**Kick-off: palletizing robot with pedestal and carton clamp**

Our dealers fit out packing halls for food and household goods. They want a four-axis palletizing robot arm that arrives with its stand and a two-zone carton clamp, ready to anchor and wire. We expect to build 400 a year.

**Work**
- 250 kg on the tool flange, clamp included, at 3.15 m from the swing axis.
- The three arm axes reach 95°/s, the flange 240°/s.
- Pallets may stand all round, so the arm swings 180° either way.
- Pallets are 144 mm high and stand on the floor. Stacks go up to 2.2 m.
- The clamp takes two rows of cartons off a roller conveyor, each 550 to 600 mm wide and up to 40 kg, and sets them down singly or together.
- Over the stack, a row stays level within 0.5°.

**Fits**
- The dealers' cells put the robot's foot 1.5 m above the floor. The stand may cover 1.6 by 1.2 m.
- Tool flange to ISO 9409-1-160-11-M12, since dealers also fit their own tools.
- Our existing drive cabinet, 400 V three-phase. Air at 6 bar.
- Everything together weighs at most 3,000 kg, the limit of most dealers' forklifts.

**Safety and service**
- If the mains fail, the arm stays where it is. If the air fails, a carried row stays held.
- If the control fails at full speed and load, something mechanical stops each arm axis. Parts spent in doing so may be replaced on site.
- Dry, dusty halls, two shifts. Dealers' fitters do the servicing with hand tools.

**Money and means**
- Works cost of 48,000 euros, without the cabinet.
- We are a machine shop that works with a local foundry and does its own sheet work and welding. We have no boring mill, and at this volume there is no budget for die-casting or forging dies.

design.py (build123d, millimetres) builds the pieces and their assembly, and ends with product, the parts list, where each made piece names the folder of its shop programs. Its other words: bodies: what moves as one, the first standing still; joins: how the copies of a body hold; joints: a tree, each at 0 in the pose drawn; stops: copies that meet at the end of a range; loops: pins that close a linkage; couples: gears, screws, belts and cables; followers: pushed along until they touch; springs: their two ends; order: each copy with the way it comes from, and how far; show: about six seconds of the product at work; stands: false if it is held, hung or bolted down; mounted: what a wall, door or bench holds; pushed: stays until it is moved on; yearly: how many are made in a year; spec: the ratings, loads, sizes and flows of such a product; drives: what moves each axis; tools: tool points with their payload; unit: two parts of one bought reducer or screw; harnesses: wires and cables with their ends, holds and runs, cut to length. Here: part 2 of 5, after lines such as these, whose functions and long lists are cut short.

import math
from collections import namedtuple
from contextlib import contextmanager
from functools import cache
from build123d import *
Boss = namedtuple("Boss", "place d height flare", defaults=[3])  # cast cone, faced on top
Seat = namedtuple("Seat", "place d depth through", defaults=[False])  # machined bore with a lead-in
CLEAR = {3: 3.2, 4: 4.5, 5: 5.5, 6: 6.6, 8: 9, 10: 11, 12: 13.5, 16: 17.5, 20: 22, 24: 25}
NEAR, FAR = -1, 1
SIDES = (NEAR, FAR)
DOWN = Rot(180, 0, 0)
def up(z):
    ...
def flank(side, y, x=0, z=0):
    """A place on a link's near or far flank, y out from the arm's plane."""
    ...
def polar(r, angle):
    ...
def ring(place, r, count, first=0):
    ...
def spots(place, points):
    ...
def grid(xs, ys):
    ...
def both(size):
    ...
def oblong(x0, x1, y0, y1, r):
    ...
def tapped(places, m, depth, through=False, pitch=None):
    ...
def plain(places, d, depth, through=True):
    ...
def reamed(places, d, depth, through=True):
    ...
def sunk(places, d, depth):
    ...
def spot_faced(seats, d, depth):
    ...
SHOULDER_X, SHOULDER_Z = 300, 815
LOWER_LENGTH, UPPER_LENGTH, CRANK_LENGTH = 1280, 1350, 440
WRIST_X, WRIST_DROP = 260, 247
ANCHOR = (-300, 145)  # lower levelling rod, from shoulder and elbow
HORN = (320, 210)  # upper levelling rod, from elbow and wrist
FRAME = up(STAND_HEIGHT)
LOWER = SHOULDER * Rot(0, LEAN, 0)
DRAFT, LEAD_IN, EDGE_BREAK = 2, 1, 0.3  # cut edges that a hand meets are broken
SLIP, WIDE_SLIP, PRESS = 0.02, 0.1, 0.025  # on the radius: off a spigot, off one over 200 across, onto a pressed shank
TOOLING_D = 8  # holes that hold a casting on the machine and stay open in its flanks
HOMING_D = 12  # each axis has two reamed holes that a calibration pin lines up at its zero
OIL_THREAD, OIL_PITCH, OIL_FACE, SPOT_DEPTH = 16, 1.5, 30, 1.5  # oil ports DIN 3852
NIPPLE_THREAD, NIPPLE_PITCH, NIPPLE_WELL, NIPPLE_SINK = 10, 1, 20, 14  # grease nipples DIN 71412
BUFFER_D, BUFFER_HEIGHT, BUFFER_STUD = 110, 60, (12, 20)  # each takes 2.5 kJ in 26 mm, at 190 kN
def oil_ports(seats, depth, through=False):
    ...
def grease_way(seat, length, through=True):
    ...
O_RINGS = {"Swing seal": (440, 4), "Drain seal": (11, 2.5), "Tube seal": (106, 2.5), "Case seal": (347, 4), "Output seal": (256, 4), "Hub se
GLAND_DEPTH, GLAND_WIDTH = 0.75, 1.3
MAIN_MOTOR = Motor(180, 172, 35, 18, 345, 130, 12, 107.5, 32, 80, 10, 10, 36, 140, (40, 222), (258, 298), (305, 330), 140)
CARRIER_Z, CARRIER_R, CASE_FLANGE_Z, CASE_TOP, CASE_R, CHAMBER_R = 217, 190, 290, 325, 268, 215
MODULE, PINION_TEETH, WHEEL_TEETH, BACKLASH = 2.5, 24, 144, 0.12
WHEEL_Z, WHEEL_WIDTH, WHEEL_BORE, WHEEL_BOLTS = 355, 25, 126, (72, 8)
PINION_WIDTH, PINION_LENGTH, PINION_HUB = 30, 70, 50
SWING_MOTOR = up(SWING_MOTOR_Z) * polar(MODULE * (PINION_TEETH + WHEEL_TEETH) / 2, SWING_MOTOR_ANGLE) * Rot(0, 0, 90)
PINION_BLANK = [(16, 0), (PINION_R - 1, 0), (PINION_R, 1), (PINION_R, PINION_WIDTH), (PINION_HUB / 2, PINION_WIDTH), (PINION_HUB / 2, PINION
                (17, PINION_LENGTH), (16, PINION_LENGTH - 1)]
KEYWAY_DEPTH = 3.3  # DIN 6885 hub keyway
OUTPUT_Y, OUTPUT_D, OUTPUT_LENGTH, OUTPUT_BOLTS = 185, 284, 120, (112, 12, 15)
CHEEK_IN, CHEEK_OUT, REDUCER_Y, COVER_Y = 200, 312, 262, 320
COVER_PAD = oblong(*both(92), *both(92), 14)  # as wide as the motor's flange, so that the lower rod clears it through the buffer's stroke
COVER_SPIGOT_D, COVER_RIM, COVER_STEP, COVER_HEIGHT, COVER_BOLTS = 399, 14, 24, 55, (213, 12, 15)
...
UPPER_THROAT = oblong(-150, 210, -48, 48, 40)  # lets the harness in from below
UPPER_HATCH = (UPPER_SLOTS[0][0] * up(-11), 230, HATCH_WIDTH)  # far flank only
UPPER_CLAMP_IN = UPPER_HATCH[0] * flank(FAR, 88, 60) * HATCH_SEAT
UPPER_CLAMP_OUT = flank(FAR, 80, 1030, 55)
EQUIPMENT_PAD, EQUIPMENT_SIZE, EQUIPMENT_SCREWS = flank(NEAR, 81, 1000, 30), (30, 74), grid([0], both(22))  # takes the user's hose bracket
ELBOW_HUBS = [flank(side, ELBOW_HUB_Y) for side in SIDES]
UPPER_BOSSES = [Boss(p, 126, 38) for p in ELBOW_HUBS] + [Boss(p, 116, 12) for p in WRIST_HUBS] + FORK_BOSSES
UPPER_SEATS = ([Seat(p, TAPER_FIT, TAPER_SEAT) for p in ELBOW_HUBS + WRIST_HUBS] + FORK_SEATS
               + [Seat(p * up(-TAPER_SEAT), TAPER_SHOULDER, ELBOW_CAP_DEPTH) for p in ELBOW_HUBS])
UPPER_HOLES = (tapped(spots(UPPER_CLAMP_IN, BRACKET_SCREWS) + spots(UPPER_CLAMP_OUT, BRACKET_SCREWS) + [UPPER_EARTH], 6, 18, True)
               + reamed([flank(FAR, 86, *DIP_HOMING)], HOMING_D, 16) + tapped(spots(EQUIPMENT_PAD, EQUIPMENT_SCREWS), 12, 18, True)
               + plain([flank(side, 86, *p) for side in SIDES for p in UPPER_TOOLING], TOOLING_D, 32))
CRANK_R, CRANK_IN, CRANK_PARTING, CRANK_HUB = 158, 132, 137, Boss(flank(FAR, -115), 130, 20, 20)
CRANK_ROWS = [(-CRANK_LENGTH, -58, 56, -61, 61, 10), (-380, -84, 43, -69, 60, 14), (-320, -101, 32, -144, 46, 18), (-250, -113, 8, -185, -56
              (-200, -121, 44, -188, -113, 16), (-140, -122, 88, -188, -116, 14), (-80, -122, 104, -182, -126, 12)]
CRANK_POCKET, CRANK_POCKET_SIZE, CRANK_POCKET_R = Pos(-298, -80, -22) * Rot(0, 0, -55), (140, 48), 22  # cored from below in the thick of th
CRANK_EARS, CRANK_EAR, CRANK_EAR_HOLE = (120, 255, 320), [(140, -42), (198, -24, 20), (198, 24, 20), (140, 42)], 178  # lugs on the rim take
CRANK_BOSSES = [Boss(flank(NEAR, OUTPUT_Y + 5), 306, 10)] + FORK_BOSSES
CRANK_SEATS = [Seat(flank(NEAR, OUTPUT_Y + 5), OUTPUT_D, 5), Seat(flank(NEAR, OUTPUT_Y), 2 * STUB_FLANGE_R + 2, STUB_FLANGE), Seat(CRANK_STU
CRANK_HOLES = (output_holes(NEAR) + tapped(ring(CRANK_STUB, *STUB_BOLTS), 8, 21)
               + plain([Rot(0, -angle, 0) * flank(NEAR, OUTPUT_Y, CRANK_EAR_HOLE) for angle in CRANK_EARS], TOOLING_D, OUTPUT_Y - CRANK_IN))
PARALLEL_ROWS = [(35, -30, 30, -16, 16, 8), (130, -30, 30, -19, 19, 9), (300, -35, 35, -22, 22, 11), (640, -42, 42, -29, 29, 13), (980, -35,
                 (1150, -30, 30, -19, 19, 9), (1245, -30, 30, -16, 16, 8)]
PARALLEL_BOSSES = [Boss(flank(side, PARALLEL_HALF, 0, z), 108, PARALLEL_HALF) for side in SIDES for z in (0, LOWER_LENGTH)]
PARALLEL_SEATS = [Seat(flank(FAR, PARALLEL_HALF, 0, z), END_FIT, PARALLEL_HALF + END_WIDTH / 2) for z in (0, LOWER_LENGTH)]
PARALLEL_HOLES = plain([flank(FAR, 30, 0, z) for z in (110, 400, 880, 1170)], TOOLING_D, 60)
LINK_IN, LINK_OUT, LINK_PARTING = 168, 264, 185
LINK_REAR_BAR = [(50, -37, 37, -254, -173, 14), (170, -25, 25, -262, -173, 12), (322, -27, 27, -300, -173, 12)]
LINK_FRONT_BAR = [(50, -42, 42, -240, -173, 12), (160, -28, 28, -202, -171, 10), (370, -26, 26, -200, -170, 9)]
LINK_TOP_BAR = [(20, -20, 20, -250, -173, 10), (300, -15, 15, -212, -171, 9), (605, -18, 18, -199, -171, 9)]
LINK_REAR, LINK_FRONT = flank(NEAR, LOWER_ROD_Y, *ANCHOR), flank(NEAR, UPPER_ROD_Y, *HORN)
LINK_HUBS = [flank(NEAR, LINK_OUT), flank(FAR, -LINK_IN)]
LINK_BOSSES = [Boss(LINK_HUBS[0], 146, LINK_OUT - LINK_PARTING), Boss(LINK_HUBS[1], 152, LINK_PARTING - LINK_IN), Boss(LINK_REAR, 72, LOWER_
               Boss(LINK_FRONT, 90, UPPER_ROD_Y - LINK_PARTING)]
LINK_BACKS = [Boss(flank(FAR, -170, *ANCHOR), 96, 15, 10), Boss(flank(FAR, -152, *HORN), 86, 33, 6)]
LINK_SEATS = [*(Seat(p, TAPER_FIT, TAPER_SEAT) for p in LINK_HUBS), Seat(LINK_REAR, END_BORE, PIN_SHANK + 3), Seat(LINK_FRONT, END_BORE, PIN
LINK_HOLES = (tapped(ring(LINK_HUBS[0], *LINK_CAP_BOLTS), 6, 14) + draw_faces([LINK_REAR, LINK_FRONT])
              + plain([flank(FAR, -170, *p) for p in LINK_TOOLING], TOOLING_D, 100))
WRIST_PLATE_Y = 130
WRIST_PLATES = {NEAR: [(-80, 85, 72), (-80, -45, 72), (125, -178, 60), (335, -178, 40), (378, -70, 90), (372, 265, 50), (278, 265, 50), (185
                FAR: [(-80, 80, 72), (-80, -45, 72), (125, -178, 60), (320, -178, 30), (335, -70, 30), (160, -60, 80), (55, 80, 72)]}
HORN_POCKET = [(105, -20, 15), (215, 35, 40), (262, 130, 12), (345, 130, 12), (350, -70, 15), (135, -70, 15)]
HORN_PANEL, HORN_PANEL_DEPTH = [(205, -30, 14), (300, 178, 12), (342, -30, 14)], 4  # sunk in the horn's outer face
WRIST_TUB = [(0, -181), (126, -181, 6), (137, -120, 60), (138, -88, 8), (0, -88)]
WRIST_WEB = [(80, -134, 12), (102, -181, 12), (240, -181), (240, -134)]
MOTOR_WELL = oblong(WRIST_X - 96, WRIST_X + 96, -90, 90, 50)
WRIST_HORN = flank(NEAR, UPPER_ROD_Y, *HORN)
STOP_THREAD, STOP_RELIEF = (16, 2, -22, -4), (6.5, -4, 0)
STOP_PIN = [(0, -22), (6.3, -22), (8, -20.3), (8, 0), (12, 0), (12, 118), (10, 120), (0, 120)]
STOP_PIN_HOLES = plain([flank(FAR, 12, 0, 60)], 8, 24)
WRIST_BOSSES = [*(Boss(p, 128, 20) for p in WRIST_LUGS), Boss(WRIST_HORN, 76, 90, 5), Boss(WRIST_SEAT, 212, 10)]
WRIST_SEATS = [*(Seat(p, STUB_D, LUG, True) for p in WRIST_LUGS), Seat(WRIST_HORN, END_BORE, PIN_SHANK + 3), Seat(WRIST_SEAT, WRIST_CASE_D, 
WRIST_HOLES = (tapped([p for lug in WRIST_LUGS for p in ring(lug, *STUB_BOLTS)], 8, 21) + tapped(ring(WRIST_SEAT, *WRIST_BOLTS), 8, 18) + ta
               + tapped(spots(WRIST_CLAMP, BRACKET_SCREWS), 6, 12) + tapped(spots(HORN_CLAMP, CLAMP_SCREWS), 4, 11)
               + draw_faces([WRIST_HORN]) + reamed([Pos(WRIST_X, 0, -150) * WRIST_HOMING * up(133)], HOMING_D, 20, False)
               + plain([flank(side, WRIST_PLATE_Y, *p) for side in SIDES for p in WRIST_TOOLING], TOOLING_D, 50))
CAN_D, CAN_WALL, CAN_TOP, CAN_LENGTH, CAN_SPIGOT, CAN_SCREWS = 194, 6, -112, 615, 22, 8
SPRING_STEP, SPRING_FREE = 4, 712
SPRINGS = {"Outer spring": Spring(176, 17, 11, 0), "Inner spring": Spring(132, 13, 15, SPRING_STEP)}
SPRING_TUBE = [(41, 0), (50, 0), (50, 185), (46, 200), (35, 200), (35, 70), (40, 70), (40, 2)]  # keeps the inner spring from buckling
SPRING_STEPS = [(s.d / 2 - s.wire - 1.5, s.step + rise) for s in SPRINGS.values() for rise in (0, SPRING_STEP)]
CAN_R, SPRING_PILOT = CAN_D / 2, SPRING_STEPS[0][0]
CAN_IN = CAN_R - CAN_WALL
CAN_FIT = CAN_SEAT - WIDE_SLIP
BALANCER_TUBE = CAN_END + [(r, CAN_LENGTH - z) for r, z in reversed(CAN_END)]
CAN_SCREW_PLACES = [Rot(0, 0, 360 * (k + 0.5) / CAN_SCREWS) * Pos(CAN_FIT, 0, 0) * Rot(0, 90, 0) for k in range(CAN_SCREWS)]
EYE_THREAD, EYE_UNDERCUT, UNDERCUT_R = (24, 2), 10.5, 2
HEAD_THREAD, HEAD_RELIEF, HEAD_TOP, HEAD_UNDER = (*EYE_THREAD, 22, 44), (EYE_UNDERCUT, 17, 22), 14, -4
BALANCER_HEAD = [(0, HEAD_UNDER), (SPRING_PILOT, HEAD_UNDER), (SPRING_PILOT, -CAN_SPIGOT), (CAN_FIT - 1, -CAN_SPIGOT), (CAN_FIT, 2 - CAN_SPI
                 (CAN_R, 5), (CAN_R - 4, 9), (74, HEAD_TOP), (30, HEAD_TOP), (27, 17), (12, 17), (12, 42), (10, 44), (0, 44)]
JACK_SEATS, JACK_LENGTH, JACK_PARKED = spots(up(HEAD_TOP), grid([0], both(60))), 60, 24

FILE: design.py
GUIDE_TOP, GUIDE_NOSE, BUSH_D, BUSH_LENGTH, WIPER_D, WIPER_WIDTH = 100, -14, 44, 40, 50, 7
BUSH_SEAT, WIPER_FLOOR = BUSH_D / 2, GUIDE_NOSE + WIPER_WIDTH  # housing H7 for ISO 3547 bushes
PISTON_PILOT, SPRING_TUBE_FIT = len(SPRINGS) * SPRING_STEP, SPRING_TUBE[-1][0] + 2 * PRESS
BALANCER_GUIDE = [(26, GUIDE_NOSE), (40, GUIDE_NOSE), (CAN_R - 4, -9), (CAN_R, -5), (CAN_R, 0), (CAN_FIT, 0), (CAN_FIT, CAN_SPIGOT - 2), (CAN_FIT - 1, CAN_SPIGOT),
                  *((r, CAN_SPIGOT + z) for r, z in SPRING_STEPS), (SPRING_TUBE_FIT, CAN_SPIGOT + PISTON_PILOT), (SPRING_TUBE_FIT, GUIDE_TOP - 4), (38, GUIDE_TOP),
                  (23, GUIDE_TOP), (BUSH_SEAT, GUIDE_TOP - 1), (BUSH_SEAT, WIPER_FLOOR + 1), (23, WIPER_FLOOR), (WIPER_D / 2, WIPER_FLOOR), (WIPER_D / 2, GUIDE_NOSE + 1)]
PULL_ROD_LENGTH, PULL_ROD_R, PISTON_HEIGHT, PISTON_HUB = 590, 20, 18, 8
PULL_ROD = [(0, -27), (10, -27), (12, -25), (12, 0), (19, 0), (PULL_ROD_R, 3), (PULL_ROD_R, PULL_ROD_LENGTH - 3), (19, PULL_ROD_LENGTH), (10, PULL_ROD_LENGTH),
            (10, PULL_ROD_LENGTH + 43), (8, PULL_ROD_LENGTH + 45), (0, PULL_ROD_LENGTH + 45)]
PULL_THREADS, PULL_RELIEF = [(*EYE_THREAD, -27, -5), (20, 2.5, PULL_ROD_LENGTH + 12, PULL_ROD_LENGTH + 45)], (EYE_UNDERCUT, -5, 0)
PULL_FLATS = (36, 11)
PISTON = [(11, -PISTON_HUB), (30, -PISTON_HUB), (32, 0), *((r, PISTON_PILOT - z) for r, z in reversed(SPRING_STEPS)), (CAN_IN - 2, PISTON_PILOT), (CAN_IN - 2, PISTON_HEIGHT - 1),
          (CAN_IN - 3, PISTON_HEIGHT), (25, PISTON_HEIGHT), (24, PISTON_HEIGHT - PISTON_HUB), (10.2, PISTON_HEIGHT - PISTON_HUB), (10.2, 0.8 - PISTON_HUB)]
SPRING_TOP_PIN, SPRING_LOW_PIN = LOWER * ARM_SPRING, FRAME * FRAME_SPRING
BALANCER_LENGTH = (SPRING_TOP_PIN.position - SPRING_LOW_PIN.position).length
PISTON_Z = EYE_NECK + PULL_ROD_LENGTH + PISTON_HUB - BALANCER_LENGTH
SPRING_SEAT_Z = CAN_TOP - CAN_LENGTH + CAN_SPIGOT
SPRING_FITTED = PISTON_Z + PISTON_PILOT - SPRING_SEAT_Z

# ---------------------------------------------------------------- gripper, from the tool flange
SWIVEL_HEIGHT, SWIVEL_R, SWIVEL_RING_R = 125, 92, 110
# the neck's screws bear on washers with 115 MPa: M12 tightened to 35 kN, M10 to 25 kN
NECK_HEIGHT, NECK_TOP, NECK_FLANGE, NECK_BOLTS = 155, 15, 15, (121, 8)
NECK = [(95 + EDGE_BREAK, 0), (134 - EDGE_BREAK, 0), (134, EDGE_BREAK), (134, NECK_FLANGE - EDGE_BREAK), (134 - EDGE_BREAK, NECK_FLANGE), (109, NECK_FLANGE), (105, NECK_FLANGE + 4),
        (105, NECK_HEIGHT - 3), (102, NECK_HEIGHT), (51, NECK_HEIGHT), (50, NECK_HEIGHT - 1), (50, NECK_HEIGHT - NECK_TOP), (93, NECK_HEIGHT - NECK_TOP), (95, NECK_HEIGHT - NECK_TOP - 2),
        (95, EDGE_BREAK)]
GRIP_TOP, GRIP_DECK = -SWIVEL_HEIGHT - NECK_HEIGHT, 20
GRIP_UNDER = GRIP_TOP - GRIP_DECK
DECK_OUTLINE = oblong(-395, 480, -370, 430, 20)
DECK_WINDOWS = [oblong(-130, 130, 165, 285, 30), oblong(-370, -262, 40, 285, 30), oblong(262, 440, 40, 285, 30), oblong(365, 445, -190, -10, 30),
                oblong(-255, -145, -120, -30, 30), oblong(145, 255, -120, -30, 30)]
FIXED_Y, FIXED_T, FIXED_WIDTH, FIXED_HEIGHT, PAD_T, FIXED_PAD_HEIGHT = 322, 20, 750, 480, 6, 320
FIXED_SCREWS = (-350, -175, 0, 175, 350)
GUSSET, GUSSET_X, GUSSET_TOP_SCREWS, GUSSET_SIDE_SCREWS = [(0, 0), (0, -190), (32, -190, 8), (82, -36, 8), (82, 0)], 290, (30, 62), (-60, -135)
JAW_X, JAW_STROKE, JAW_Y = 197, 150, -350  # each jaw presses 900 N on a row of cartons 500 to 650 wide, of up to 40 kg
RAIL_X, RAIL_Y, RAIL_LENGTH, RAIL_SCREWS, GUIDE_HEIGHT, SLIDER_SCREWS = 85, -185, 340, range(-150, 151, 60), 30, grid(both(16), both(25))
CARRIER_SIZE, CARRIER_T, CARRIER_Y, SLIDER_Y, CARRIER_WINDOW = (380, 180), 15, -245, -215, oblong(-48, 48, -5, 50, 20)
PLATE_X, PLATE_WIDTH, PLATE_HEIGHT, PLATE_FLANGE, PLATE_T, PLATE_BEND = 100, 180, 425, 95, 10, 15
PLATE_SCREWS, PLATE_SLOTS, PLATE_SLOT = grid((-60, 0, 60), [72]), (165, 245, 325), (110, 26)
PLATE_PAD = (140, 260)
# the claws close between a conveyor's rollers, and open above the carton's underside before it is set down
CLAW_Y, CLAW_Z, CLAW_SHAFT_D, CLAW_SHAFT_LENGTH, CLAW_T, CLAW_X = -372, -735, 16, 376, 10, (-135, -45, 45, 135)
CLAW_SWING, CLAW_DRAWN = 120, 70  # from shut
CLAW = [(-16, 16, 14), (-16, -68, 18), (85, -68, 3), (85, -61, 3), (10, -54, 8), (10, -25, 10), (16, -12, 10), (16, 16, 14)]
LEVER_REACH, LEVER_SHUT, LEVER_BUSH, CLEVIS_PIN, CLEVIS_SHOULDER = 47, 230, 12, 10, 25
BLOCK_X, BLOCK_SCREWS, CLAW_FOOT_Z, CLAW_FOOT_SCREWS, CLAW_OFFSET = 78, both(22), -440, both(17), 45


def claw_linkage(opened):
    """The claw cylinder's length from pivot to pin, and its slant, with the claws so many degrees open."""
    y, z, _ = (Pos(CLAW_Y - JAW_Y + CLAW_OFFSET, CLAW_Z - CLAW_FOOT_Z, 0) * polar(LEVER_REACH, LEVER_SHUT - opened)).position
    return math.hypot(y, z), math.degrees(math.atan2(y, -z))


CLAW_REACH, CLAW_SLANT = claw_linkage(CLAW_DRAWN)
CLAWS_OPEN, CLAWS_SHUT = (claw_linkage(opened)[0] - CLAW_REACH for opened in (CLAW_SWING, 0))
RAM_Y, RAM_LENGTH, RAM_SCREWS, RAM_LUG_SCREWS = 40, 255, grid(both(44), (15, 240)), both(24)
VALVES_AT, VALVE_SCREWS = Pos(187, -215, 0), grid(both(100), both(38))
REGULATOR_AT, HUB_AT, UNIT_SCREWS = Pos(420, -290, 0), Pos(-250, -255, 0), grid([0], both(62))


# ================================================================ features
def arc_corner(tip, a, b, back, half):
    inward, spread = (a + b).normalized(), 90 - math.degrees(half)
    return Edge.make_circle(back * math.tan(half), Plane(tip + inward * back / math.cos(half), inward, b.cross(a)), 180 - spread, 180 + spread)


def soft_corner(tip, a, b, back, half):
    return Edge.make_bezier(*(tip + leg * back * share for leg, share in ((a, 1), (a, 0.45), (b, 0.45), (b, 1))))


def sketch(plane, corners, rounding=arc_corner):
    """An outline with rounded corners. Where two radii would overlap, both shrink until they meet."""
    if sum(a[0] * b[1] - b[0] * a[1] for a, b in zip(corners, [*corners[1:], corners[0]])) < 0:
        corners = corners[::-1]
    tips, count = [Vector(c[0], c[1]) for c in corners], len(corners)
    legs = [((tips[k - 1] - p).normalized(), (tips[(k + 1) % count] - p).normalized()) for k, p in enumerate(tips)]
    halves = [math.radians(a.get_angle(b)) / 2 for a, b in legs]
    backs = [c[2] / math.tan(h) if len(c) > 2 else 0 for c, h in zip(corners, halves)]
    room = [min(1, 0.97 * (tips[k] - tips[k - 1]).length / (backs[k] + backs[k - 1] + 1e-9)) for k in range(count)]
    backs = [back * min(room[k], room[(k + 1) % count]) for k, back in enumerate(backs)]
    edges = []
    for k, (p, (a, b), back, h) in enumerate(zip(tips, legs, backs, halves)):
        edges.append(Edge.make_line(tips[k - 1] + legs[k - 1][1] * backs[k - 1], p + a * back))
        if back:
            edges.append(rounding(p, a, b, back, h))
    with BuildSketch(plane) as drawn:
        add(Face(Wire(edges)))
    return drawn.sketch


def spin(profile, x=0, mode=Mode.ADD):
    revolve(sketch(Plane.XZ.shift_origin((x, 0, 0)), profile), Axis((x, 0, 0), (0, 0, 1)), mode=mode)


def prism(plane, corners, start, end, mode=Mode.ADD):
    extrude(sketch(plane.offset(start), corners), end - start, mode=mode)


def across(corners, y0, y1, mode=Mode.ADD):
    """An outline in the arm's plane, from y0 to y1."""
    prism(Plane.XZ, corners, -y0, -y1, mode)


def barrel(d, z0, z1, places=(Pos(),), mode=Mode.ADD):
    with Locations(*[p * up((z0 + z1) / 2) for p in places]):
        Cylinder(d / 2, abs(z1 - z0), mode=mode)


def bore(d, z0, z1, places=(Pos(),)):
    barrel(d, z0, z1, places, Mode.SUBTRACT)


def hoop(r0, r1, z0, z1, mode=Mode.ADD):
    spin([(r0, z0), (r1, z0), (r1, z1), (r0, z1)], mode=mode)


def block(x0, x1, y0, y1, z0, z1, mode=Mode.ADD):
    with Locations(((x0 + x1) / 2, (y0 + y1) / 2, (z0 + z1) / 2)):
        Box(abs(x1 - x0), abs(y1 - y0), abs(z1 - z0), mode=mode)


def face_groove(name, face):
    inside, cord = O_RINGS[name]
    add(face * up(-GLAND_DEPTH * cord) * sleeve(inside - 0.2, inside + 2 * GLAND_WIDTH * cord, GLAND_DEPTH * cord), mode=Mode.SUBTRACT)


def hexagon(flats, z0, z1, mode=Mode.ADD):
    with BuildSketch(Plane.XY.offset(z0)) as drawn:
        RegularPolygon(flats / 2, 6, major_radius=False)
    extrude(drawn.sketch, z1 - z0, mode=mode)


def window(place, length, width, y0, y1):
    prism(Plane(place * Rot(-90, 0, 0)), oblong(*both(length / 2), *both(width / 2), 0.42 * width), y0, y1)


def wall(corners, y0, y1, edge):
    """A cast wall: an outline in the arm's plane, drafted from y0 to y1, and rounded there."""
    plane = Plane((0, y0, 0), (1, 0, 0), (0, y1 - y0, 0))
    with BuildPart() as piece:
        extrude(sketch(plane, [(u, v * plane.y_dir.Z, *r) for u, v, *r in corners]), abs(y1 - y0), taper=DRAFT)
        fillet(piece.faces().sort_by(Axis.Y)[-1 if y1 > y0 else 0].edges(), edge)
    return piece.part


def rib(corners, half, edge):
    """An upright cast rib: an outline in the arm's plane, drafted upward on both faces and rounded."""
    top = max(c[1] for c in corners) + 1
    slim = half - top * math.tan(math.radians(DRAFT))
    with BuildPart() as piece:
        across(corners, *both(half))
        prism(Plane.YZ, [(-half, 0), (half, 0), (slim, top), (-slim, top)], *both(600), Mode.INTERSECT)
        flanks = piece.faces().filter_by(lambda face: abs(face.normal_at().Y) > 0.9)
        fillet(flanks.edges().filter_by(lambda e: e.center().Z > corners[0][1] + 1 and e.center().X > corners[0][0] + 1), edge)
    return piece.part


def round_end(row, side):
    """Rows that close a link in a half round about its pivot."""
    s, u0, u1, y0, y1, r = row
    mid, half, rows = (u0 + u1) / 2, (u1 - u0) / 2, []
    for angle in range(16, 81, 16):
        out, rise = half * math.sin(math.radians(angle)), half * math.cos(math.radians(angle))
        inset = 0.6 * r * (angle / 80) ** 4
        rows.append((s + side * out, mid - rise, mid + rise, y0 + inset, y1 - inset, min(r, 0.55 * rise)))
    return rows[::side]


def evenly(rows, count):
    """Rows at even steps, on curves that pass through the given ones and never overshoot them."""
    steps = [math.hypot(b[0] - a[0], b[1] - a[1]) ** 0.6 for a, b in zip(rows, rows[1:])]
    rates = [[(v - u) / h for u, v in zip(a, b)] for a, b, h in zip(rows, rows[1:], steps)]
    slopes = [rates[0], *([2 * p * q / (p + q) if p * q > 0 else 0 for p, q in zip(a, b)] for a, b in zip(rates, rates[1:])), rates[-1]]
    for i in range(count):
        s, k = i * sum(steps) / (count - 1), 0
        while k < len(steps) - 1 and s > steps[k]:
            s, k = s - steps[k], k + 1
        t, h = s / steps[k], steps[k]
        yield [(1 + 2 * t) * (1 - t) ** 2 * a + t * (1 - t) ** 2 * h * p + t * t * (3 - 2 * t) * b + t * t * (t - 1) * h * q
               for a, b, p, q in zip(rows[k], rows[k + 1], slopes[k], slopes[k + 1])]


def sculpt(rows, heading=0, origin=(0, 0), parting=0):
    """A smooth cast body through rows, heading so many degrees up from +x. It is drafted from the parting, or from its own middle."""
    upright = -1 if heading == 90 else 1
    sections = []
    for s, u0, u1, y0, y1, r in evenly(rows, 2 * len(rows)):
        mid = (y0 + y1) / 2 if parting is None else parting
        near, far = (abs(y - mid) * math.tan(math.radians(DRAFT + 1)) for y in (y0, y1))
        u0, u1 = sorted((upright * u0, upright * u1))
        plane = Plane(Pos(origin[0], 0, origin[1]) * Rot(0, -heading, 0) * Plane.YZ.offset(s).location)
        sections.append(sketch(plane, [(mid, u0), (y1, u0 + far, r), (y1, u1 - far, r), (mid, u1), (y0, u1 - near, r), (y0, u0 + near, r)], soft_corner))
    loft(sections)


def raise_bosses(bosses):
    for b in bosses:
        with Locations(b.place * up(-b.height / 2) * Rot(0, 0, 37)):
            Cone(b.d / 2 + b.height * math.tan(math.radians(b.flare)), b.d / 2, b.height)


def raise_pads(places, outline=BRACKET_PAD):
    """Flat seats for brackets."""
    for place in places:
        extrude(sketch(Plane(place * up(-10)), outline), 10, taper=15)


def cut_seats(seats):
    for s in seats:
        r, depth = s.d / 2, s.depth + 0.5 * s.through
        with Locations(s.place):
            add(turned([(0, -depth), (r, -depth), (r, -LEAD_IN), (r + LEAD_IN, 0), (0, 0)]), mode=Mode.SUBTRACT)


def pin_cores(pin, back=None):
    """The cored way behind a pivot pin, and the pocket for its draw screw, which opens so far behind the face."""
    barrel(PIN_CORE, -DRAW_DEPTH - 25, 25, [pin])
    if back:
        barrel(DRAW_POCKET, -back, -DRAW_DEPTH - 3, [pin])


def core_size(m, pitch):
    return round(m - pitch + 0.01, 1)


@cache
def hole_shape(kind, d, depth, through, pitch):
    r, tip = d / 2, 0.3
    if through or kind == "sink":
        end = [(r, -depth - 0.5 * through), (0, -depth - 0.5 * through)]
    elif kind == "tap":
        core, floor = core_size(d, pitch), depth + 3 * pitch
        end = [(r, -depth), (core / 2, -depth), (core / 2, -floor), (0, -floor - tip * core)]
    else:
        end = [(r, -depth), (0, -depth - tip * d)]
    return turned([(0, 0.5), (r, 0.5), *end])


def drill(holes):
    if holes:
        add([h.place * hole_shape(*h[1:]) for h in holes], mode=Mode.SUBTRACT)


def turned(profile, grooves=(), holes=(), undercuts=()):
    with BuildPart() as piece:
        spin(profile)
        for r, z0, z1 in grooves:
            hoop(r, r + 4, z0, z1, Mode.SUBTRACT)
        for r, z0, z1 in undercuts:
            spin([(r, z0, UNDERCUT_R), (r + 4, z0), (r + 4, z1), (r, z1, UNDERCUT_R)], mode=Mode.SUBTRACT)
        drill(holes)
    return piece.part


def sleeve(inside, outside, length):
    return turned([(inside / 2, 0), (outside / 2, 0), (outside / 2, length), (inside / 2, length)])


def plate(corners, thickness, rounds=(), windows=(), holes=()):
    """A flat blank; rounds are (diameter, centres)."""
    with BuildPart() as piece:
        prism(Plane.XY, corners, 0, thickness)
        for d, centres in rounds:
            bore(d, 0, thickness, spots(Pos(), centres))
        for opening in windows:
            prism(Plane.XY, opening, 0, thickness, Mode.SUBTRACT)
        drill(holes)
    return piece.part


def panel(size, r):
    return oblong(*both(size[0] / 2), *both(size[1] / 2), r)


def angle_section(foot, leg, t, bend):
    return [(0, 0, bend + t), (foot, 0), (foot, t), (t, t, bend), (t, leg), (0, leg)]


def machined(skin, hollow, seats, holes=()):
    """A casting: its skin, less what the cores leave hollow, then bored and drilled."""
    with BuildPart() as piece:
        add(skin)
        add(hollow, mode=Mode.SUBTRACT)
        cut_seats(seats)
        drill(holes)
    return piece.part


def gear_outline(teeth):
    """Involute teeth, 20 degrees; one points along +x."""
    pitch, alpha = MODULE * teeth / 2, math.radians(20)
    base, root, tip = pitch * math.cos(alpha), pitch - 1.25 * MODULE, pitch + MODULE

    def half_angle(r):
        a = math.acos(min(base / r, 1))
        return math.degrees((math.pi * MODULE / 2 - BACKLASH) / (2 * pitch) + math.tan(alpha) - alpha - math.tan(a) + a)

    low = max(base, root)
    radii = sorted({root, *(low + (tip - low) * k / (5 if teeth < 50 else 2) for k in range(6 if teeth < 50 else 3))})
    tooth = [(r, -half_angle(r)) for r in radii] + [(r, half_angle(r)) for r in radii[::-1]]
    return [tuple(polar(r, a + 360 * k / teeth).position)[:2] for k in range(teeth) for r, a in tooth]


# ================================================================ pedestal
def box_tube(size, thickness, r, start, end):
    prism(Plane.YZ, panel((size, size), r), start, end)
    prism(Plane.YZ, panel((size - 2 * thickness,) * 2, r - thickness), start, end, Mode.SUBTRACT)


def vent(length, size, thickness):
    return plain([flank(FAR, size / 2, length / 2)], VENT_D, thickness + 1)


def make_beam(length):
    with BuildPart() as piece:
        box_tube(TUBE, TUBE_WALL, TUBE_R, 0, length)
        drill(vent(length, TUBE, TUBE_WALL))
    return piece.part


def make_leg():
    return make_beam(LEG_LENGTH)


def make_long_beam():
    return make_beam(LONG_BEAM)


def make_short_beam():
    return make_beam(SHORT_BEAM)


def make_brace(length):
    slope = math.tan(math.radians(BRACE_ANGLE))
    with BuildPart() as piece:
        box_tube(BRACE, BRACE_WALL, BRACE_R, -BRACE, length + BRACE)
        mitres = [(-BRACE * slope, -BRACE), (length + BRACE / slope, -BRACE), (length - BRACE / slope, BRACE), (BRACE * slope, BRACE)]
        prism(Plane.XY, mitres, -BRACE, BRACE, Mode.INTERSECT)
        drill(vent(length, BRACE, BRACE_WALL))
    return piece.part


def make_long_brace():
    return make_brace(LONG_BRACE)


def make_short_brace():
    return make_brace(SHORT_BRACE)


def make_foot_plate():
    return plate(panel((FOOT_SIZE, FOOT_SIZE), 15), FOOT_PLATE, [(CLEAR[20], ANCHOR_HOLES)])


TOP_PLATE_HOLES = (tapped(spots(up(SEAT_PLATE), BASE_BOLTS), 24, SEAT_PLATE, True) + reamed(spots(up(SEAT_PLATE), BASE_DOWELS), 20, SEAT_PLATE)
                   + tapped([p * DOWN for p in spots(Pos(), HAND_SCREWS)], 6, 12))
TOP_PLATE_TOOLING = plain(spots(Pos(STAND_SHIFT, 0, TOP_PLATE), grid((-400, 0, 400), both(SEAT_WIDTH / 2 + 30))), TOOLING_D, TOP_PLATE)


def make_top_plate():
    with BuildPart() as piece:
        add(plate(oblong(STAND_SHIFT - STAND_WIDTH / 2, STAND_SHIFT + STAND_WIDTH / 2, *both(STAND_DEPTH / 2), TUBE_R), TOP_PLATE, windows=[HAND_HOLE]))
        block(*both(STAND_WIDTH), *both(SEAT_WIDTH / 2), SEAT_PLATE, TOP_PLATE, Mode.SUBTRACT)
        drill(TOP_PLATE_HOLES + TOP_PLATE_TOOLING)
    return piece.part


def make_hand_hole_cover():
    return plate(HAND_COVER, HAND_SHEET, [(CLEAR[6], HAND_SCREWS)])


# ================================================================ base and axis 1
@cache
def base_skin():
    with BuildPart() as skin:
        extrude(sketch(Plane.XY, BASE_FOOT), FOOT_HEIGHT, taper=3)
        fillet(skin.faces().sort_by(Axis.Z)[-1].edges(), 10)
        spin(BASE_DRUM)
        with BuildPart() as hood:
            across(HOOD, *both(HOOD_HALF))
            fillet(hood.faces().filter_by(Axis.Y).edges().filter_by_position(Axis.Z, 60, 300).filter_by_position(Axis.X, -600, -210), 20)
        add([rib(BASE_NOSE, NOSE_HALF, 14), Rot(0, 0, -90) * rib(DRAIN_PAD, 26, 3), *(Rot(0, 0, a) * rib(BASE_RIB, 16, 5) for a in RIB_ANGLES)])
        raise_bosses(BASE_BOSSES)
    return skin.part


@cache
def base_hollow():
    with BuildPart() as hollow:
        spin(BASE_ROOM)
        prism(Plane.XY, HOOD_ROOM, -40, HOOD_ROOF)
        prism(Plane.YZ, STOP_POCKET, *(STOP_R + v for v in both(STOP_D / 2 + 1)))
        for outline in NOSE_CORES:
            prism(Plane.XY, outline, -40, NOSE_CORE_TOP)
        prism(Plane(PANEL), panel(PANEL_WINDOW, 12), -95, 30)
    return hollow.part


def make_base():
    _, y, z = DRAIN.position
    with BuildPart() as piece:
        add(machined(base_skin(), base_hollow(), BASE_SEATS, BASE_HOLES))
        block(*both(OIL_FACE), y - 10, y, z - OIL_FACE / 2, BASE_TOP, Mode.SUBTRACT)
    return piece.part


CONNECTOR_HOLES = tapped(spots(Pos(*SOCKETS["power"], PANEL_SHEET), POWER_SCREWS), 4, PANEL_SHEET, True)


def make_connector_plate():
    x, y = SOCKETS["power"]
    cutout = [(x + u, y + v, r) for u, v, r in panel(POWER_CUTOUT, 3)]
    rounds = [(CLEAR[6], PANEL_SCREWS), *((d + 0.4, [SOCKETS[name]]) for name, d in SOCKET_HOLES.items())]
    return plate(panel(PANEL_SIZE, 8), PANEL_SHEET, rounds, [cutout], CONNECTOR_HOLES)


def make_connector_gasket():
    return plate(panel(PANEL_SIZE, 8), FOAM, [(LIMITER_D, PANEL_SCREWS)], [panel(PANEL_WINDOW, 12)])


def make_swing_wheel():
    with BuildPart() as piece:
        prism(Plane.XY, gear_outline(WHEEL_TEETH), 0, WHEEL_WIDTH)
        cut_seats([Seat(DOWN, WHEEL_BORE, WHEEL_WIDTH, True)])
        drill(WHEEL_HOLES)
    return piece.part

def make_swing_pinion():
    with BuildPart() as piece:
        prism(Plane.XY, gear_outline(PINION_TEETH), 0, PINION_LENGTH)
        spin(PINION_BLANK, mode=Mode.INTERSECT)
        block(0, MAIN_MOTOR.shaft / 2 + KEYWAY_DEPTH, *both(MAIN_MOTOR.key / 2), 0, PINION_LENGTH, Mode.SUBTRACT)
    return piece.part


WHEEL_HOLES = plain(ring(up(WHEEL_WIDTH), *WHEEL_BOLTS), CLEAR[8], WHEEL_WIDTH)
CABLE_TUBE_HOLES = plain(ring(up(TUBE_FLANGE), *TUBE_SCREWS), CLEAR[6], TUBE_FLANGE)


def make_cable_tube():
    return turned(CABLE_TUBE, [TUBE_GROOVE], CABLE_TUBE_HOLES)


SWING_STOP_HOLES = plain([Rot(0, 90, 0) * up(STOP_D / 2)], STOP_AXLE_D + 0.5, STOP_D)


def make_swing_stop():
    return turned(SWING_STOP, holes=SWING_STOP_HOLES)


def make_stop_dog():
    return turned(STOP_DOG, holes=DOG_HOLES)


# ================================================================ turning frame
def buffer_shelf(mode=Mode.ADD):
    prism(Plane(BUFFER_SHELF * Plane.YZ.location), [(SHELF_HALF, 0), (SHELF_HALF, -50, 12), (SHELF_ROOT, -74), (SHELF_ROOT, 0)], *both(SHELF_HALF), mode)


@cache
def frame_skin():
    with BuildPart() as skin:
        for side in SIDES:
            add(wall(CHEEKS[side], side * CHEEK_IN, side * CHEEK_OUT, CHEEK_EDGE))
            prism(Plane.YZ, [(side * y, z) for y, z in CHEEK_BEVEL], 0, 500, Mode.SUBTRACT)
        spin(FRAME_DRUM)
        across(FRAME_NOSE, *both(CHEEK_IN + 6))
        add(wall(SPRING_LUG, CHEEK_IN, SPRING_Y - 5, 8))
        prism(Plane.XY, oblong(*BOX_OUT, 16), DECK_Z - 10, BOX_RIM_Z)
        add(wall(BUFFER_EAR, CHEEK_IN, CHEEK_OUT - 8, 6))
        buffer_shelf()
        add(wall(CORBEL_LEG, CORBEL_Y, 270, 5))
        across(CORBEL_HEAD, *(CORBEL_Y + v for v in both(SHELF_HALF)))
        extrude(sketch(Plane.XY.offset(CASE_TOP + 7), DOG_LUG), DOG_LUG_TOP - CASE_TOP - 7, taper=DRAFT)
        raise_bosses([*FRAME_BOSSES, CHEEK_PAD])
    return skin.part


@cache
def frame_hollow():
    with BuildPart() as hollow:
        for side in SIDES:
            across(CHEEK_ROOMS[side], side * (CHEEK_IN + CHEEK_SKIN), side * (CHEEK_OUT - SLOT_WALL))
        bore(CHEEK_RING_D, *both(CHEEK_OUT), [flank(FAR, 0, SHOULDER_X, SHOULDER_Z)])
        block(0, SHOULDER_X, *both(CHEEK_OUT), SHOULDER_Z - 55, SHOULDER_Z - 5, Mode.SUBTRACT)
        pin_cores(FRAME_ANCHOR, 80)
        pin_cores(FRAME_SPRING)
        barrel(PIN_CORE, -DOG_SHANK - 6, 0, [DOG_AT])
        barrel(80, CHEEK_IN - LOWER_ROD_Y - 10, -66, [FRAME_ANCHOR])
        spin(CHAMBER)
        add(SWING_MOTOR * turned(PINION_POCKET))
        prism(Plane.XY, oblong(*BOX_IN, 8), DECK_Z, BOX_RIM_Z + 20)
        barrel(GROMMET_D, -25, 5, [BOX_GROMMET])
        barrel(SMALL_GROMMET_D, -25, 5, [BUTTON_GROMMET])
        prism(Plane(RELEASE_AT), panel(RELEASE_WINDOW, 14), -40, 30)
        for side in SIDES:
            prism(Plane.XY, [(x, side * y, r) for x, y, r in NOSE_POCKET], 300, NOSE_FLOOR)
            across(CHEEK_POCKET, side * CHEEK_IN, side * (CHEEK_OUT - SLOT_WALL))
            prism(Plane(SLOT_SEAT[side]), CABLE_SLOT, -34, SLOT_WALL + 30)
            prism(Plane.YZ, [(side * y, z, r) for y, z, r in CHEEK_WINDOW], SHOULDER_X + CHEEK_RING_D / 2 + 2, 590)
        prism(Plane.XY, CORBEL_POCKET, NOSE_FLOOR, CORBEL_ROOF)
        x, y, z = BUFFER_SHELF.position
        block(x - 20, x + 36, y, 20 - CHEEK_OUT, z - 30, z + 110, Mode.SUBTRACT)
        buffer_shelf(Mode.SUBTRACT)
    return hollow.part


def make_frame():
    return machined(frame_skin(), frame_hollow(), FRAME_SEATS, FRAME_HOLES)


COVER_HOLES = (plain(ring(up(COVER_RIM), *COVER_BOLTS), CLEAR[10], COVER_RIM) + tapped(ring(up(COVER_HEIGHT), MAIN_MOTOR.bolt_r, 4, 45), 12, 26)
               + oil_ports(COVER_PLUGS, 16, True))


def cover_relief():
    """What the mould leaves free round the motor's square pad."""
    with BuildPart() as room:
        barrel(270, COVER_STEP, COVER_HEIGHT + 5)
        extrude(sketch(Plane.XY.offset(COVER_STEP), COVER_PAD), COVER_HEIGHT, taper=DRAFT, mode=Mode.SUBTRACT)
    return room.part


def make_gearbox_cover():
    with BuildPart() as piece:
        add(turned(GEARBOX_COVER, [COVER_GROOVE], COVER_HOLES))
        add(cover_relief(), mode=Mode.SUBTRACT)
    return piece.part


BAR_HOLES = plain(spots(Pos(), BAR_SCREWS), CLEAR[20], BAR_T) + tapped([BAR_BUFFER], *BUFFER_STUD)


def make_buffer_bar():
    with BuildPart() as piece:
        block(*both(BAR_WIDTH / 2), *BAR_ENDS, -BAR_T, 0)
        drill(BAR_HOLES)
    return piece.part


def make_slot_grommet():
    """It is slit from its holes to its edge with a knife."""
    with BuildPart() as piece:
        for grow, z0, z1, mode in ((4, -SLOT_FLANGE, 0, Mode.ADD), (0.5, 0, SLOT_WALL, Mode.ADD), (2, SLOT_WALL, SLOT_WALL + 2, Mode.ADD), (-SLOT_LINING, 0, SLOT_WALL + 2, Mode.SUBTRACT)):
            with BuildSketch(Plane.XY.offset(z0)) as outline:
                add(sketch(Plane.XY, CABLE_SLOT))
                offset(amount=grow)
            extrude(outline.sketch, z1 - z0, mode=mode)
        for x, d in SLOT_CABLES.values():
            bore(d - 0.3, -SLOT_FLANGE, 0, [Pos(x, 0, 0)])
    return piece.part


def make_release_plate():
    return plate(panel(RELEASE_SIZE, 10), LID_SHEET, [(CLEAR[6], RELEASE_SCREWS), (BUTTON_HOLE + 0.4, BUTTONS)])


def make_board_lid():
    return plate(oblong(*BOX_OUT, 16), LID_SHEET, [(CLEAR[6], LID_SCREWS)])


def make_lid_gasket():
    return plate(oblong(*BOX_OUT, 16), FOAM, [(LIMITER_D, LID_SCREWS)], [LID_WINDOW])


def make_measuring_board():
    pegs = [(PEG_INSET - MEASURING_BOARD[0] / 2, y + v) for y, pins in zip(PLUG_ROW, (10, 10, 10, 10, FEED_PINS)) for v in both(PEG_PITCH[pins] / 2)]
    pegs += grid(both(PEG_PITCH[8] / 2), [MEASURING_BOARD[1] / 2 - PEG_INSET])
    return plate(panel(MEASURING_BOARD, 3), BOARD_T, [(4.3, board_holes(MEASURING_BOARD)), (PEG_D, pegs)])


def make_brake_board():
    pegs = [(PEG_INSET - BRAKE_BOARD[0] / 2, y + v) for pins, y in BRAKE_PLUGS.items() for v in both(PEG_PITCH[pins] / 2)]
    return plate(panel(BRAKE_BOARD, 3), BOARD_T, [(4.3, board_holes(BRAKE_BOARD)), (PEG_D, pegs)])


CLAMP_SEAT = flank(NEAR, 0, 0, CLAMP_HEIGHT)
BRACKET_HOLES = tapped(spots(CLAMP_SEAT, CLAMP_SCREWS), 4, BRACKET_T, True)


def make_cable_bracket():
    with BuildPart() as piece:
        prism(Plane.YZ, angle_section(BRACKET_FOOT, BRACKET_TONGUE, BRACKET_T, BRACKET_T), *both(BRACKET_WIDTH / 2))
        bore(CLEAR[6], 0, BRACKET_T, spots(Pos(), BRACKET_SCREWS))
        drill(BRACKET_HOLES)
    return piece.part


TAB_BACK = Pos(0, -TAB_CLAMP, CRANKED_TONGUE)
TAB_FRONT = TAB_BACK * up(-BRACKET_T) * DOWN
CRANKED_HOLES, JOINT_HOLES = (tapped(spots(seat, CLAMP_SCREWS), 4, BRACKET_T, True) for seat in (TAB_BACK, JOINT_SEAT))


def cranked(tab, holes):
    t, top = BRACKET_T, CRANKED_TONGUE
    section = [(0, 0, 2 * t), (BRACKET_FOOT, 0), (BRACKET_FOOT, t), (t, t, t), (t, top, 2 * t), (-tab, top), (-tab, top - t), (0, top - t, t)]
    with BuildPart() as piece:
        prism(Plane.YZ, section, *both(BRACKET_WIDTH / 2))
        bore(CLEAR[6], 0, t, spots(Pos(), BRACKET_SCREWS))
        drill(holes)
    return piece.part


def make_cranked_bracket():
    return cranked(CRANKED_TAB, CRANKED_HOLES)


def make_joint_bracket():
    return cranked(JOINT_TAB, JOINT_HOLES)


# ================================================================ arms and linkage
@cache
def lower_arm_skin():
    with BuildPart() as skin:
        sculpt(round_end(LOWER_ROWS[0], -1) + LOWER_ROWS + round_end(LOWER_ROWS[-1], 1), heading=90)
        for outline in LOWER_HEELS:
            with BuildPart() as heel:
                across(outline, *both(HEEL_HALF))
                fillet(heel.faces().filter_by(Axis.Y).edges(), 10)
        raise_bosses([*LOWER_BOSSES, Boss(LOWER_EARTH, *EARTH_PAD)])
        raise_pads([LOWER_CLAMP])
    return skin.part


@cache
def lower_arm_hollow():
    with BuildPart() as hollow:
        sculpt(LOWER_ROOM, heading=90)
        prism(Plane(Rot(0, FOOT_ARCH_TILT, 0) * Plane.YZ.location), FOOT_ARCH, -240, 240)
        for floor, start, end in [(up(FORK_ROOT), -250, 250), *FOLD_TROUGH]:
            prism(Plane(floor * Plane.YZ.location), FORK_MOUTH, start, end)
        barrel(FORK_GROMMET_D, -25, 5, [FORK_GROMMET])
        for side in SIDES:
            window(*LOWER_WINDOW, side * 80, side * 175)
        window(*LOWER_HATCH, 60, 180)
        barrel(END_CAP_CORE, -70, 30, [flank(NEAR, FOOT_HUB_Y)])
        pin_cores(ARM_SPRING, 175)
        across(HEEL_ROOM, *both(HEEL_HALF - HEEL_WALL))
    return hollow.part


def make_lower_arm():
    return machined(lower_arm_skin(), lower_arm_hollow(), LOWER_SEATS, LOWER_HOLES)


def fork_slot(slot, opening):
    across([(x - CRANK_LENGTH, opening * z, *r) for x, z, *r in slot], *both(FORK_GAP))


@cache
def upper_arm_skin():
    with BuildPart() as skin:
        sculpt(round_end(UPPER_ROWS[0], -1) + UPPER_ROWS + round_end(UPPER_ROWS[-1], 1))
        raise_bosses([*UPPER_BOSSES, Boss(UPPER_EARTH, *EARTH_PAD)])
        raise_pads([UPPER_CLAMP_IN, UPPER_CLAMP_OUT])
        raise_pads([EQUIPMENT_PAD], panel(EQUIPMENT_SIZE, 14))
    return skin.part


@cache
def upper_arm_hollow():
    with BuildPart() as hollow:
        sculpt(UPPER_ROOM)
        bore(150, -44, 0, ELBOW_HUBS)
        prism(Plane.XY, UPPER_THROAT, -120, 10)
        for slot in UPPER_SLOTS:
            window(*slot, -120, 120)
        window(*UPPER_HATCH, 60, 120)
        barrel(END_CAP_CORE, -120, 120, [flank(FAR, 0)])
        barrel(TAPER_SHOULDER, -120, 120, [flank(FAR, 0, UPPER_LENGTH)])
        fork_slot(TAIL_SLOT, -1)
    return hollow.part


def make_upper_arm():
    return machined(upper_arm_skin(), upper_arm_hollow(), UPPER_SEATS, UPPER_HOLES)


@cache
def crank_skin():
    with BuildPart() as skin:
        raise_bosses([Boss(flank(NEAR, OUTPUT_Y), 2 * CRANK_R, OUTPUT_Y - CRANK_IN)])
        fillet(skin.edges().filter_by(GeomType.CIRCLE), 4)
        sculpt(round_end(CRANK_ROWS[0], -1) + CRANK_ROWS, parting=None)
        raise_bosses([*CRANK_BOSSES, CRANK_HUB])
        add([Rot(0, -angle, 0) * wall(CRANK_EAR, -CRANK_PARTING, 6 - OUTPUT_Y, 5) for angle in CRANK_EARS])
    return skin.part


@cache
def crank_hollow():
    with BuildPart() as hollow:
        prism(Plane(CRANK_POCKET), panel(CRANK_POCKET_SIZE, CRANK_POCKET_R), -120, 0)
        fillet(hollow.faces().sort_by(Axis.Z)[-1].edges(), CRANK_POCKET_R - 2)
        fork_slot(CRANK_SLOT, 1)
    return hollow.part


def make_crank():
    return machined(crank_skin(), crank_hollow(), CRANK_SEATS, CRANK_HOLES)


@cache
def parallel_rod_skin():
    with BuildPart() as skin:
        raise_bosses(PARALLEL_BOSSES)
        sculpt(PARALLEL_ROWS, heading=90)
    return skin.part


@cache
def parallel_rod_hollow():
    with BuildPart() as hollow:
        barrel(END_SHOULDER, -45, 45, [flank(FAR, 0, 0, z) for z in (0, LOWER_LENGTH)])
    return hollow.part


def make_parallel_rod():
    return machined(parallel_rod_skin(), parallel_rod_hollow(), PARALLEL_SEATS, PARALLEL_HOLES)


def bearing_of(start, end):
    return math.degrees(math.atan2(end[1] - start[1], end[0] - start[0]))


@cache
def link_skin():
    with BuildPart() as skin:
        raise_bosses(LINK_BOSSES + LINK_BACKS)
        for rows, start, end in ((LINK_REAR_BAR, (0, 0), ANCHOR), (LINK_FRONT_BAR, (0, 0), HORN), (LINK_TOP_BAR, ANCHOR, HORN)):
            sculpt(rows, bearing_of(start, end), start, -LINK_PARTING - 0.2)
    return skin.part


@cache
def link_hollow():
    with BuildPart() as hollow:
        barrel(TAPER_SHOULDER, -125, 30, LINK_HUBS[:1])
        pin_cores(LINK_REAR, 215)
        pin_cores(LINK_FRONT, 80)
    return hollow.part


def make_link():
    return machined(link_skin(), link_hollow(), LINK_SEATS, LINK_HOLES)


@cache
def tilt_housing_skin():
    with BuildPart() as skin:
        add([wall(WRIST_PLATES[side], side * (WRIST_FORK_Y - LUG), side * WRIST_PLATE_Y, 12) for side in SIDES])
        extrude(sketch(Plane.XZ.offset(WRIST_PLATE_Y), HORN_PANEL), -HORN_PANEL_DEPTH, taper=45, mode=Mode.SUBTRACT)
        spin(WRIST_TUB, WRIST_X)
        across(WRIST_WEB, *both(WRIST_FORK_Y - LUG + 5))
        raise_bosses(WRIST_BOSSES)
    return skin.part


@cache
def tilt_housing_hollow():
    with BuildPart() as hollow:
        prism(Plane.XY, MOTOR_WELL, WRIST_SEAT_Z + 55, -75)
        across(HORN_POCKET, -70, 22 - WRIST_PLATE_Y)
        pin_cores(WRIST_HORN, 140)
    return hollow.part


def make_tilt_housing():
    return machined(tilt_housing_skin(), tilt_housing_hollow(), WRIST_SEATS, WRIST_HOLES)


def make_stop_pin():
    return turned(STOP_PIN, [STOP_RELIEF], STOP_PIN_HOLES)


EYE_BOSSES = [Boss(turn * up(EYE_WIDTH / 2), 2 * EYE_R - 2, EYE_WIDTH / 2) for turn in (Pos(), DOWN)]

EYE_SEATS = [Seat(up(EYE_WIDTH / 2), END_FIT, END_WIDTH)]
EYE_END = Rot(0, 90, 0) * up(EYE_NECK)
BALANCER_EYE_HOLES = tapped([EYE_END], EYE_THREAD[0], 31, pitch=EYE_THREAD[1])


@cache
def eye_skin(spigot):
    swell = [(15, 56, 30), (ROD_D / 2, 84, 20)] if spigot else [(15, 54, 6), (ROD_D / 2, 68, 8)]
    neck = [(0, 42), (15, 42), *swell, (ROD_D / 2, EYE_NECK)]
    pilot = [(ROD_D / 2 - ROD_WALL - 0.8, EYE_NECK), (ROD_D / 2 - ROD_WALL - 1.8, EYE_NECK + spigot)] if spigot else []
    with BuildPart() as skin:
        raise_bosses(EYE_BOSSES)
        with Locations(Rot(0, 90, 0)):
            add(turned([*neck, *pilot, (0, EYE_NECK + spigot)]))
    return skin.part


@cache
def eye_hollow():
    with BuildPart() as hollow:
        barrel(END_SHOULDER, *both(40))
    return hollow.part


def make_rod_eye():
    return machined(eye_skin(ROD_SPIGOT), eye_hollow(), EYE_SEATS)


def make_balancer_eye():
    return machined(eye_skin(0), eye_hollow(), EYE_SEATS, BALANCER_EYE_HOLES)


ROD_VENT = plain([Pos(ROD_D / 2, 0, 60) * Rot(0, 90, 0)], 4, ROD_WALL + 1)


def make_rod_tube(centres):
    with BuildPart() as piece:
        add(sleeve(ROD_D - 2 * ROD_WALL, ROD_D, centres - 2 * EYE_NECK))
        drill(ROD_VENT)
    return piece.part


def make_lower_rod_tube():
    return make_rod_tube(LOWER_LENGTH)


def make_upper_rod_tube():
    return make_rod_tube(UPPER_LENGTH)


STUB_NIPPLE, LINK_NIPPLE, CAP_NIPPLE = Pos(GREASE_R, 0, STUB_FLANGE - NIPPLE_SINK), up(LINK_SHAFT[-1][1] - NIPPLE_SINK), up(LINK_CAP[-1][1])
STUB_FLANGE_HOLES = plain(ring(up(STUB_FLANGE), *STUB_BOLTS), CLEAR[8], STUB_FLANGE - SHIM) + sunk(ring(up(STUB_FLANGE), *STUB_BOLTS), 15, STUB_SINK)
STUB_HOLES = STUB_FLANGE_HOLES + tapped([up(STUB_FLANGE)], 6, 14) + spot_faced([STUB_NIPPLE], NIPPLE_WELL, NIPPLE_SINK)
LINK_SHAFT_HOLES = STUB_FLANGE_HOLES + spot_faced([LINK_NIPPLE], NIPPLE_WELL, NIPPLE_SINK)
STUB_GREASE = grease_way(STUB_NIPPLE, STUB_NIPPLE.position.Z - STUB_NOSE[0][1])
LINK_GREASE = grease_way(LINK_NIPPLE, 102, False) + plain([up(STUB_NOSE[0][1]) * DOWN], NIPPLE_THREAD, 102, False)
LINK_CAP_HOLES = plain(ring(up(LINK_CAP_RIM), *LINK_CAP_BOLTS), CLEAR[6], LINK_CAP_RIM) + tapped([CAP_NIPPLE], NIPPLE_THREAD, 6, True, NIPPLE_PITCH)
FORK_PIN_HOLES = tapped([up(FORK_PIN[0][1]) * DOWN], 12, 25)


def make_stub_shaft():
    return turned(STUB_SHAFT, holes=STUB_HOLES + STUB_GREASE)


def make_link_shaft():
    return turned(LINK_SHAFT, [LINK_RELIEF], LINK_SHAFT_HOLES + LINK_GREASE)


def make_shim():
    with BuildPart() as piece:
        barrel(2 * STUB_FLANGE_R, 0, SHIM)
        bore(STUB_D + 1, 0, SHIM)
        bore(CLEAR[8], 0, SHIM, ring(Pos(), *STUB_BOLTS))
    return piece.part


def make_shaft_cap():
    return sleeve(CLEAR[6], 2 * STUB_FLANGE_R - 2, CAP_SHEET)


def make_link_cap():
    return turned(LINK_CAP, holes=LINK_CAP_HOLES)


def make_fork_pin():
    return turned(FORK_PIN, holes=FORK_PIN_HOLES)


def make_fork_sleeve():
    return turned(FORK_SLEEVE)


def make_pivot_pin():
    return turned(PIVOT_PIN, [PIN_RELIEF], PIN_HOLES)


def make_seal_disc():
    return turned(SEAL_DISC)


DISC_HOLES = (tapped(spots(DOWN, TOOL_BOLTS), 12, DISC_HEIGHT, True) + reamed(spots(DOWN, [TOOL_DOWEL]), TOOL_DOWEL_D, DISC_HEIGHT)
              + plain(ring(up(TOOL_RECESS) * DOWN, *DISC_BOLTS), CLEAR[10], DISC_FLOOR - TOOL_RECESS) + reamed([up(TOOL_RECESS) * WRIST_HOMING * up(100)], HOMING_D, 20, False))


def make_turning_disc():
    return turned(TURNING_DISC, holes=DISC_HOLES)


# ================================================================ balancer
CAN_HOLES = plain([up(z) * p * up(CAN_D / 2 - CAN_FIT) for z in (CAN_SPIGOT / 2, CAN_LENGTH - CAN_SPIGOT / 2) for p in CAN_SCREW_PLACES], 8.5, CAN_WALL + 1)
HEAD_HOLES = tapped([up(-CAN_SPIGOT / 2) * p for p in CAN_SCREW_PLACES], 8, 13) + tapped(JACK_SEATS, 12, HEAD_TOP - HEAD_UNDER, True)
GUIDE_HOLES = tapped([up(CAN_SPIGOT / 2) * p for p in CAN_SCREW_PLACES], 8, 13)


def make_balancer_tube():
    return turned(BALANCER_TUBE, holes=CAN_HOLES)


def make_balancer_head():
    return turned(BALANCER_HEAD, holes=HEAD_HOLES, undercuts=[HEAD_RELIEF])


def make_balancer_guide():
    return turned(BALANCER_GUIDE, holes=GUIDE_HOLES)


def make_pull_rod():
    flats, length = PULL_FLATS
    with BuildPart() as piece:
        add(turned(PULL_ROD, undercuts=[PULL_RELIEF]))
        for side in SIDES:
            block(*both(PULL_ROD_R), side * flats / 2, side * flats, 0, length, Mode.SUBTRACT)
    return piece.part


def make_spring_tube():
    return turned(SPRING_TUBE)


def make_piston():
    return turned(PISTON)


def make_spring(s):
    return sleeve(s.d - 2 * s.wire, s.d, SPRING_FITTED - 2 * s.step)


def make_outer_spring():
    return make_spring(SPRINGS["Outer spring"])


def make_inner_spring():
    return make_spring(SPRINGS["Inner spring"])


# ================================================================ gripper
NECK_HOLES = (plain(spots(up(NECK_HEIGHT), TOOL_BOLTS), CLEAR[12], NECK_TOP) + plain(ring(up(NECK_FLANGE), *NECK_BOLTS), CLEAR[10], NECK_FLANGE)
              + reamed(spots(up(NECK_HEIGHT), [TOOL_DOWEL]), TOOL_DOWEL_D, NECK_TOP))
RAILS = [Pos(jaw + x, RAIL_Y, 0) * DOWN for jaw in both(JAW_X) for x in both(RAIL_X)]
RAMS = [Pos(x, RAM_Y, 0) * Rot(0, 180, 0) for x in both(JAW_X)]
HOSE_CLAMPS = [Pos(side * x, y, GRIP_DECK) * Rot(0, 0, 90) for side in SIDES for x, y in ((310, 15), (JAW_X, JAW_Y - 5))]
DECK_SCREWS = grid(FIXED_SCREWS, [FIXED_Y + FIXED_T / 2]) + grid(both(GUSSET_X), [FIXED_Y + FIXED_T + y for y in GUSSET_TOP_SCREWS])
DECK_HOLES = (tapped(ring(up(GRIP_DECK), *NECK_BOLTS), 10, GRIP_DECK, True) + tapped([p for rail in RAILS for p in spots(rail, grid([0], RAIL_SCREWS))], 5, GRIP_DECK, True)
              + tapped([p for ram in RAMS for p in spots(ram, RAM_SCREWS)], 8, GRIP_DECK, True) + tapped([p for c in HOSE_CLAMPS for p in spots(c, CLAMP_SCREWS)], 4, 11)
              + tapped(spots(up(GRIP_DECK) * VALVES_AT, VALVE_SCREWS) + [p for at in (REGULATOR_AT, HUB_AT) for p in spots(up(GRIP_DECK) * at, UNIT_SCREWS)], 6, GRIP_DECK, True))
FIXED_JAW_HOLES = tapped([flank(FAR, 0, x, FIXED_T / 2) for x in FIXED_SCREWS], 8, 24)
GUSSET_HOLES = tapped([flank(FAR, 0, x, FIXED_T / 2) for x in GUSSET_TOP_SCREWS] + [Pos(0, y, FIXED_T / 2) * Rot(0, -90, 0) for y in GUSSET_SIDE_SCREWS], 8, 24)
CARRIER_PLATE_SCREWS = [Pos(at + x, JAW_Y + y - CARRIER_Y, 0) * DOWN for at in both(PLATE_X) for x, y in PLATE_SCREWS]
CARRIER_RAM_SCREWS = [flank(FAR, CARRIER_SIZE[1] / 2, x, CARRIER_T / 2) for x in RAM_LUG_SCREWS]
CARRIER_HOLES = tapped(CARRIER_PLATE_SCREWS, 10, CARRIER_T, True) + tapped(CARRIER_RAM_SCREWS, 6, 18)
PLATE_TOP = GRIP_UNDER - GUIDE_HEIGHT - CARRIER_T
CLAMP_PLATE_HOLES = tapped([flank(NEAR, 0, x, PLATE_TOP - z) for x in both(BLOCK_X)
                            for z in [CLAW_Z + v for v in BLOCK_SCREWS] + [CLAW_FOOT_Z + v for v in CLAW_FOOT_SCREWS]], 6, PLATE_T, True)


def make_neck():
    return turned(NECK, holes=NECK_HOLES)


def make_deck():
    return plate(DECK_OUTLINE, GRIP_DECK, [(2 * NECK[0][0], [(0, 0)]), (CLEAR[8], DECK_SCREWS)], DECK_WINDOWS, DECK_HOLES)


def make_fixed_jaw():
    corners = [(-FIXED_WIDTH / 2, 0), (-FIXED_WIDTH / 2, -FIXED_HEIGHT, 12), (FIXED_WIDTH / 2, -FIXED_HEIGHT, 12), (FIXED_WIDTH / 2, 0)]
    return plate(corners, FIXED_T, [(CLEAR[8], grid(both(GUSSET_X), GUSSET_SIDE_SCREWS))], holes=FIXED_JAW_HOLES)


def make_gusset():
    return plate(GUSSET, FIXED_T, holes=GUSSET_HOLES)


def make_jaw_pad():
    return plate(panel((FIXED_WIDTH, FIXED_PAD_HEIGHT), 12), PAD_T)


def make_plate_pad():
    return plate(panel(PLATE_PAD, 10), PAD_T)


def make_jaw_carrier():
    sliders = [(at + x, SLIDER_Y - CARRIER_Y + y) for at in both(RAIL_X) for x, y in SLIDER_SCREWS]
    return plate(panel(CARRIER_SIZE, 10), CARRIER_T, [(CLEAR[5], sliders)], [CARRIER_WINDOW], CARRIER_HOLES)
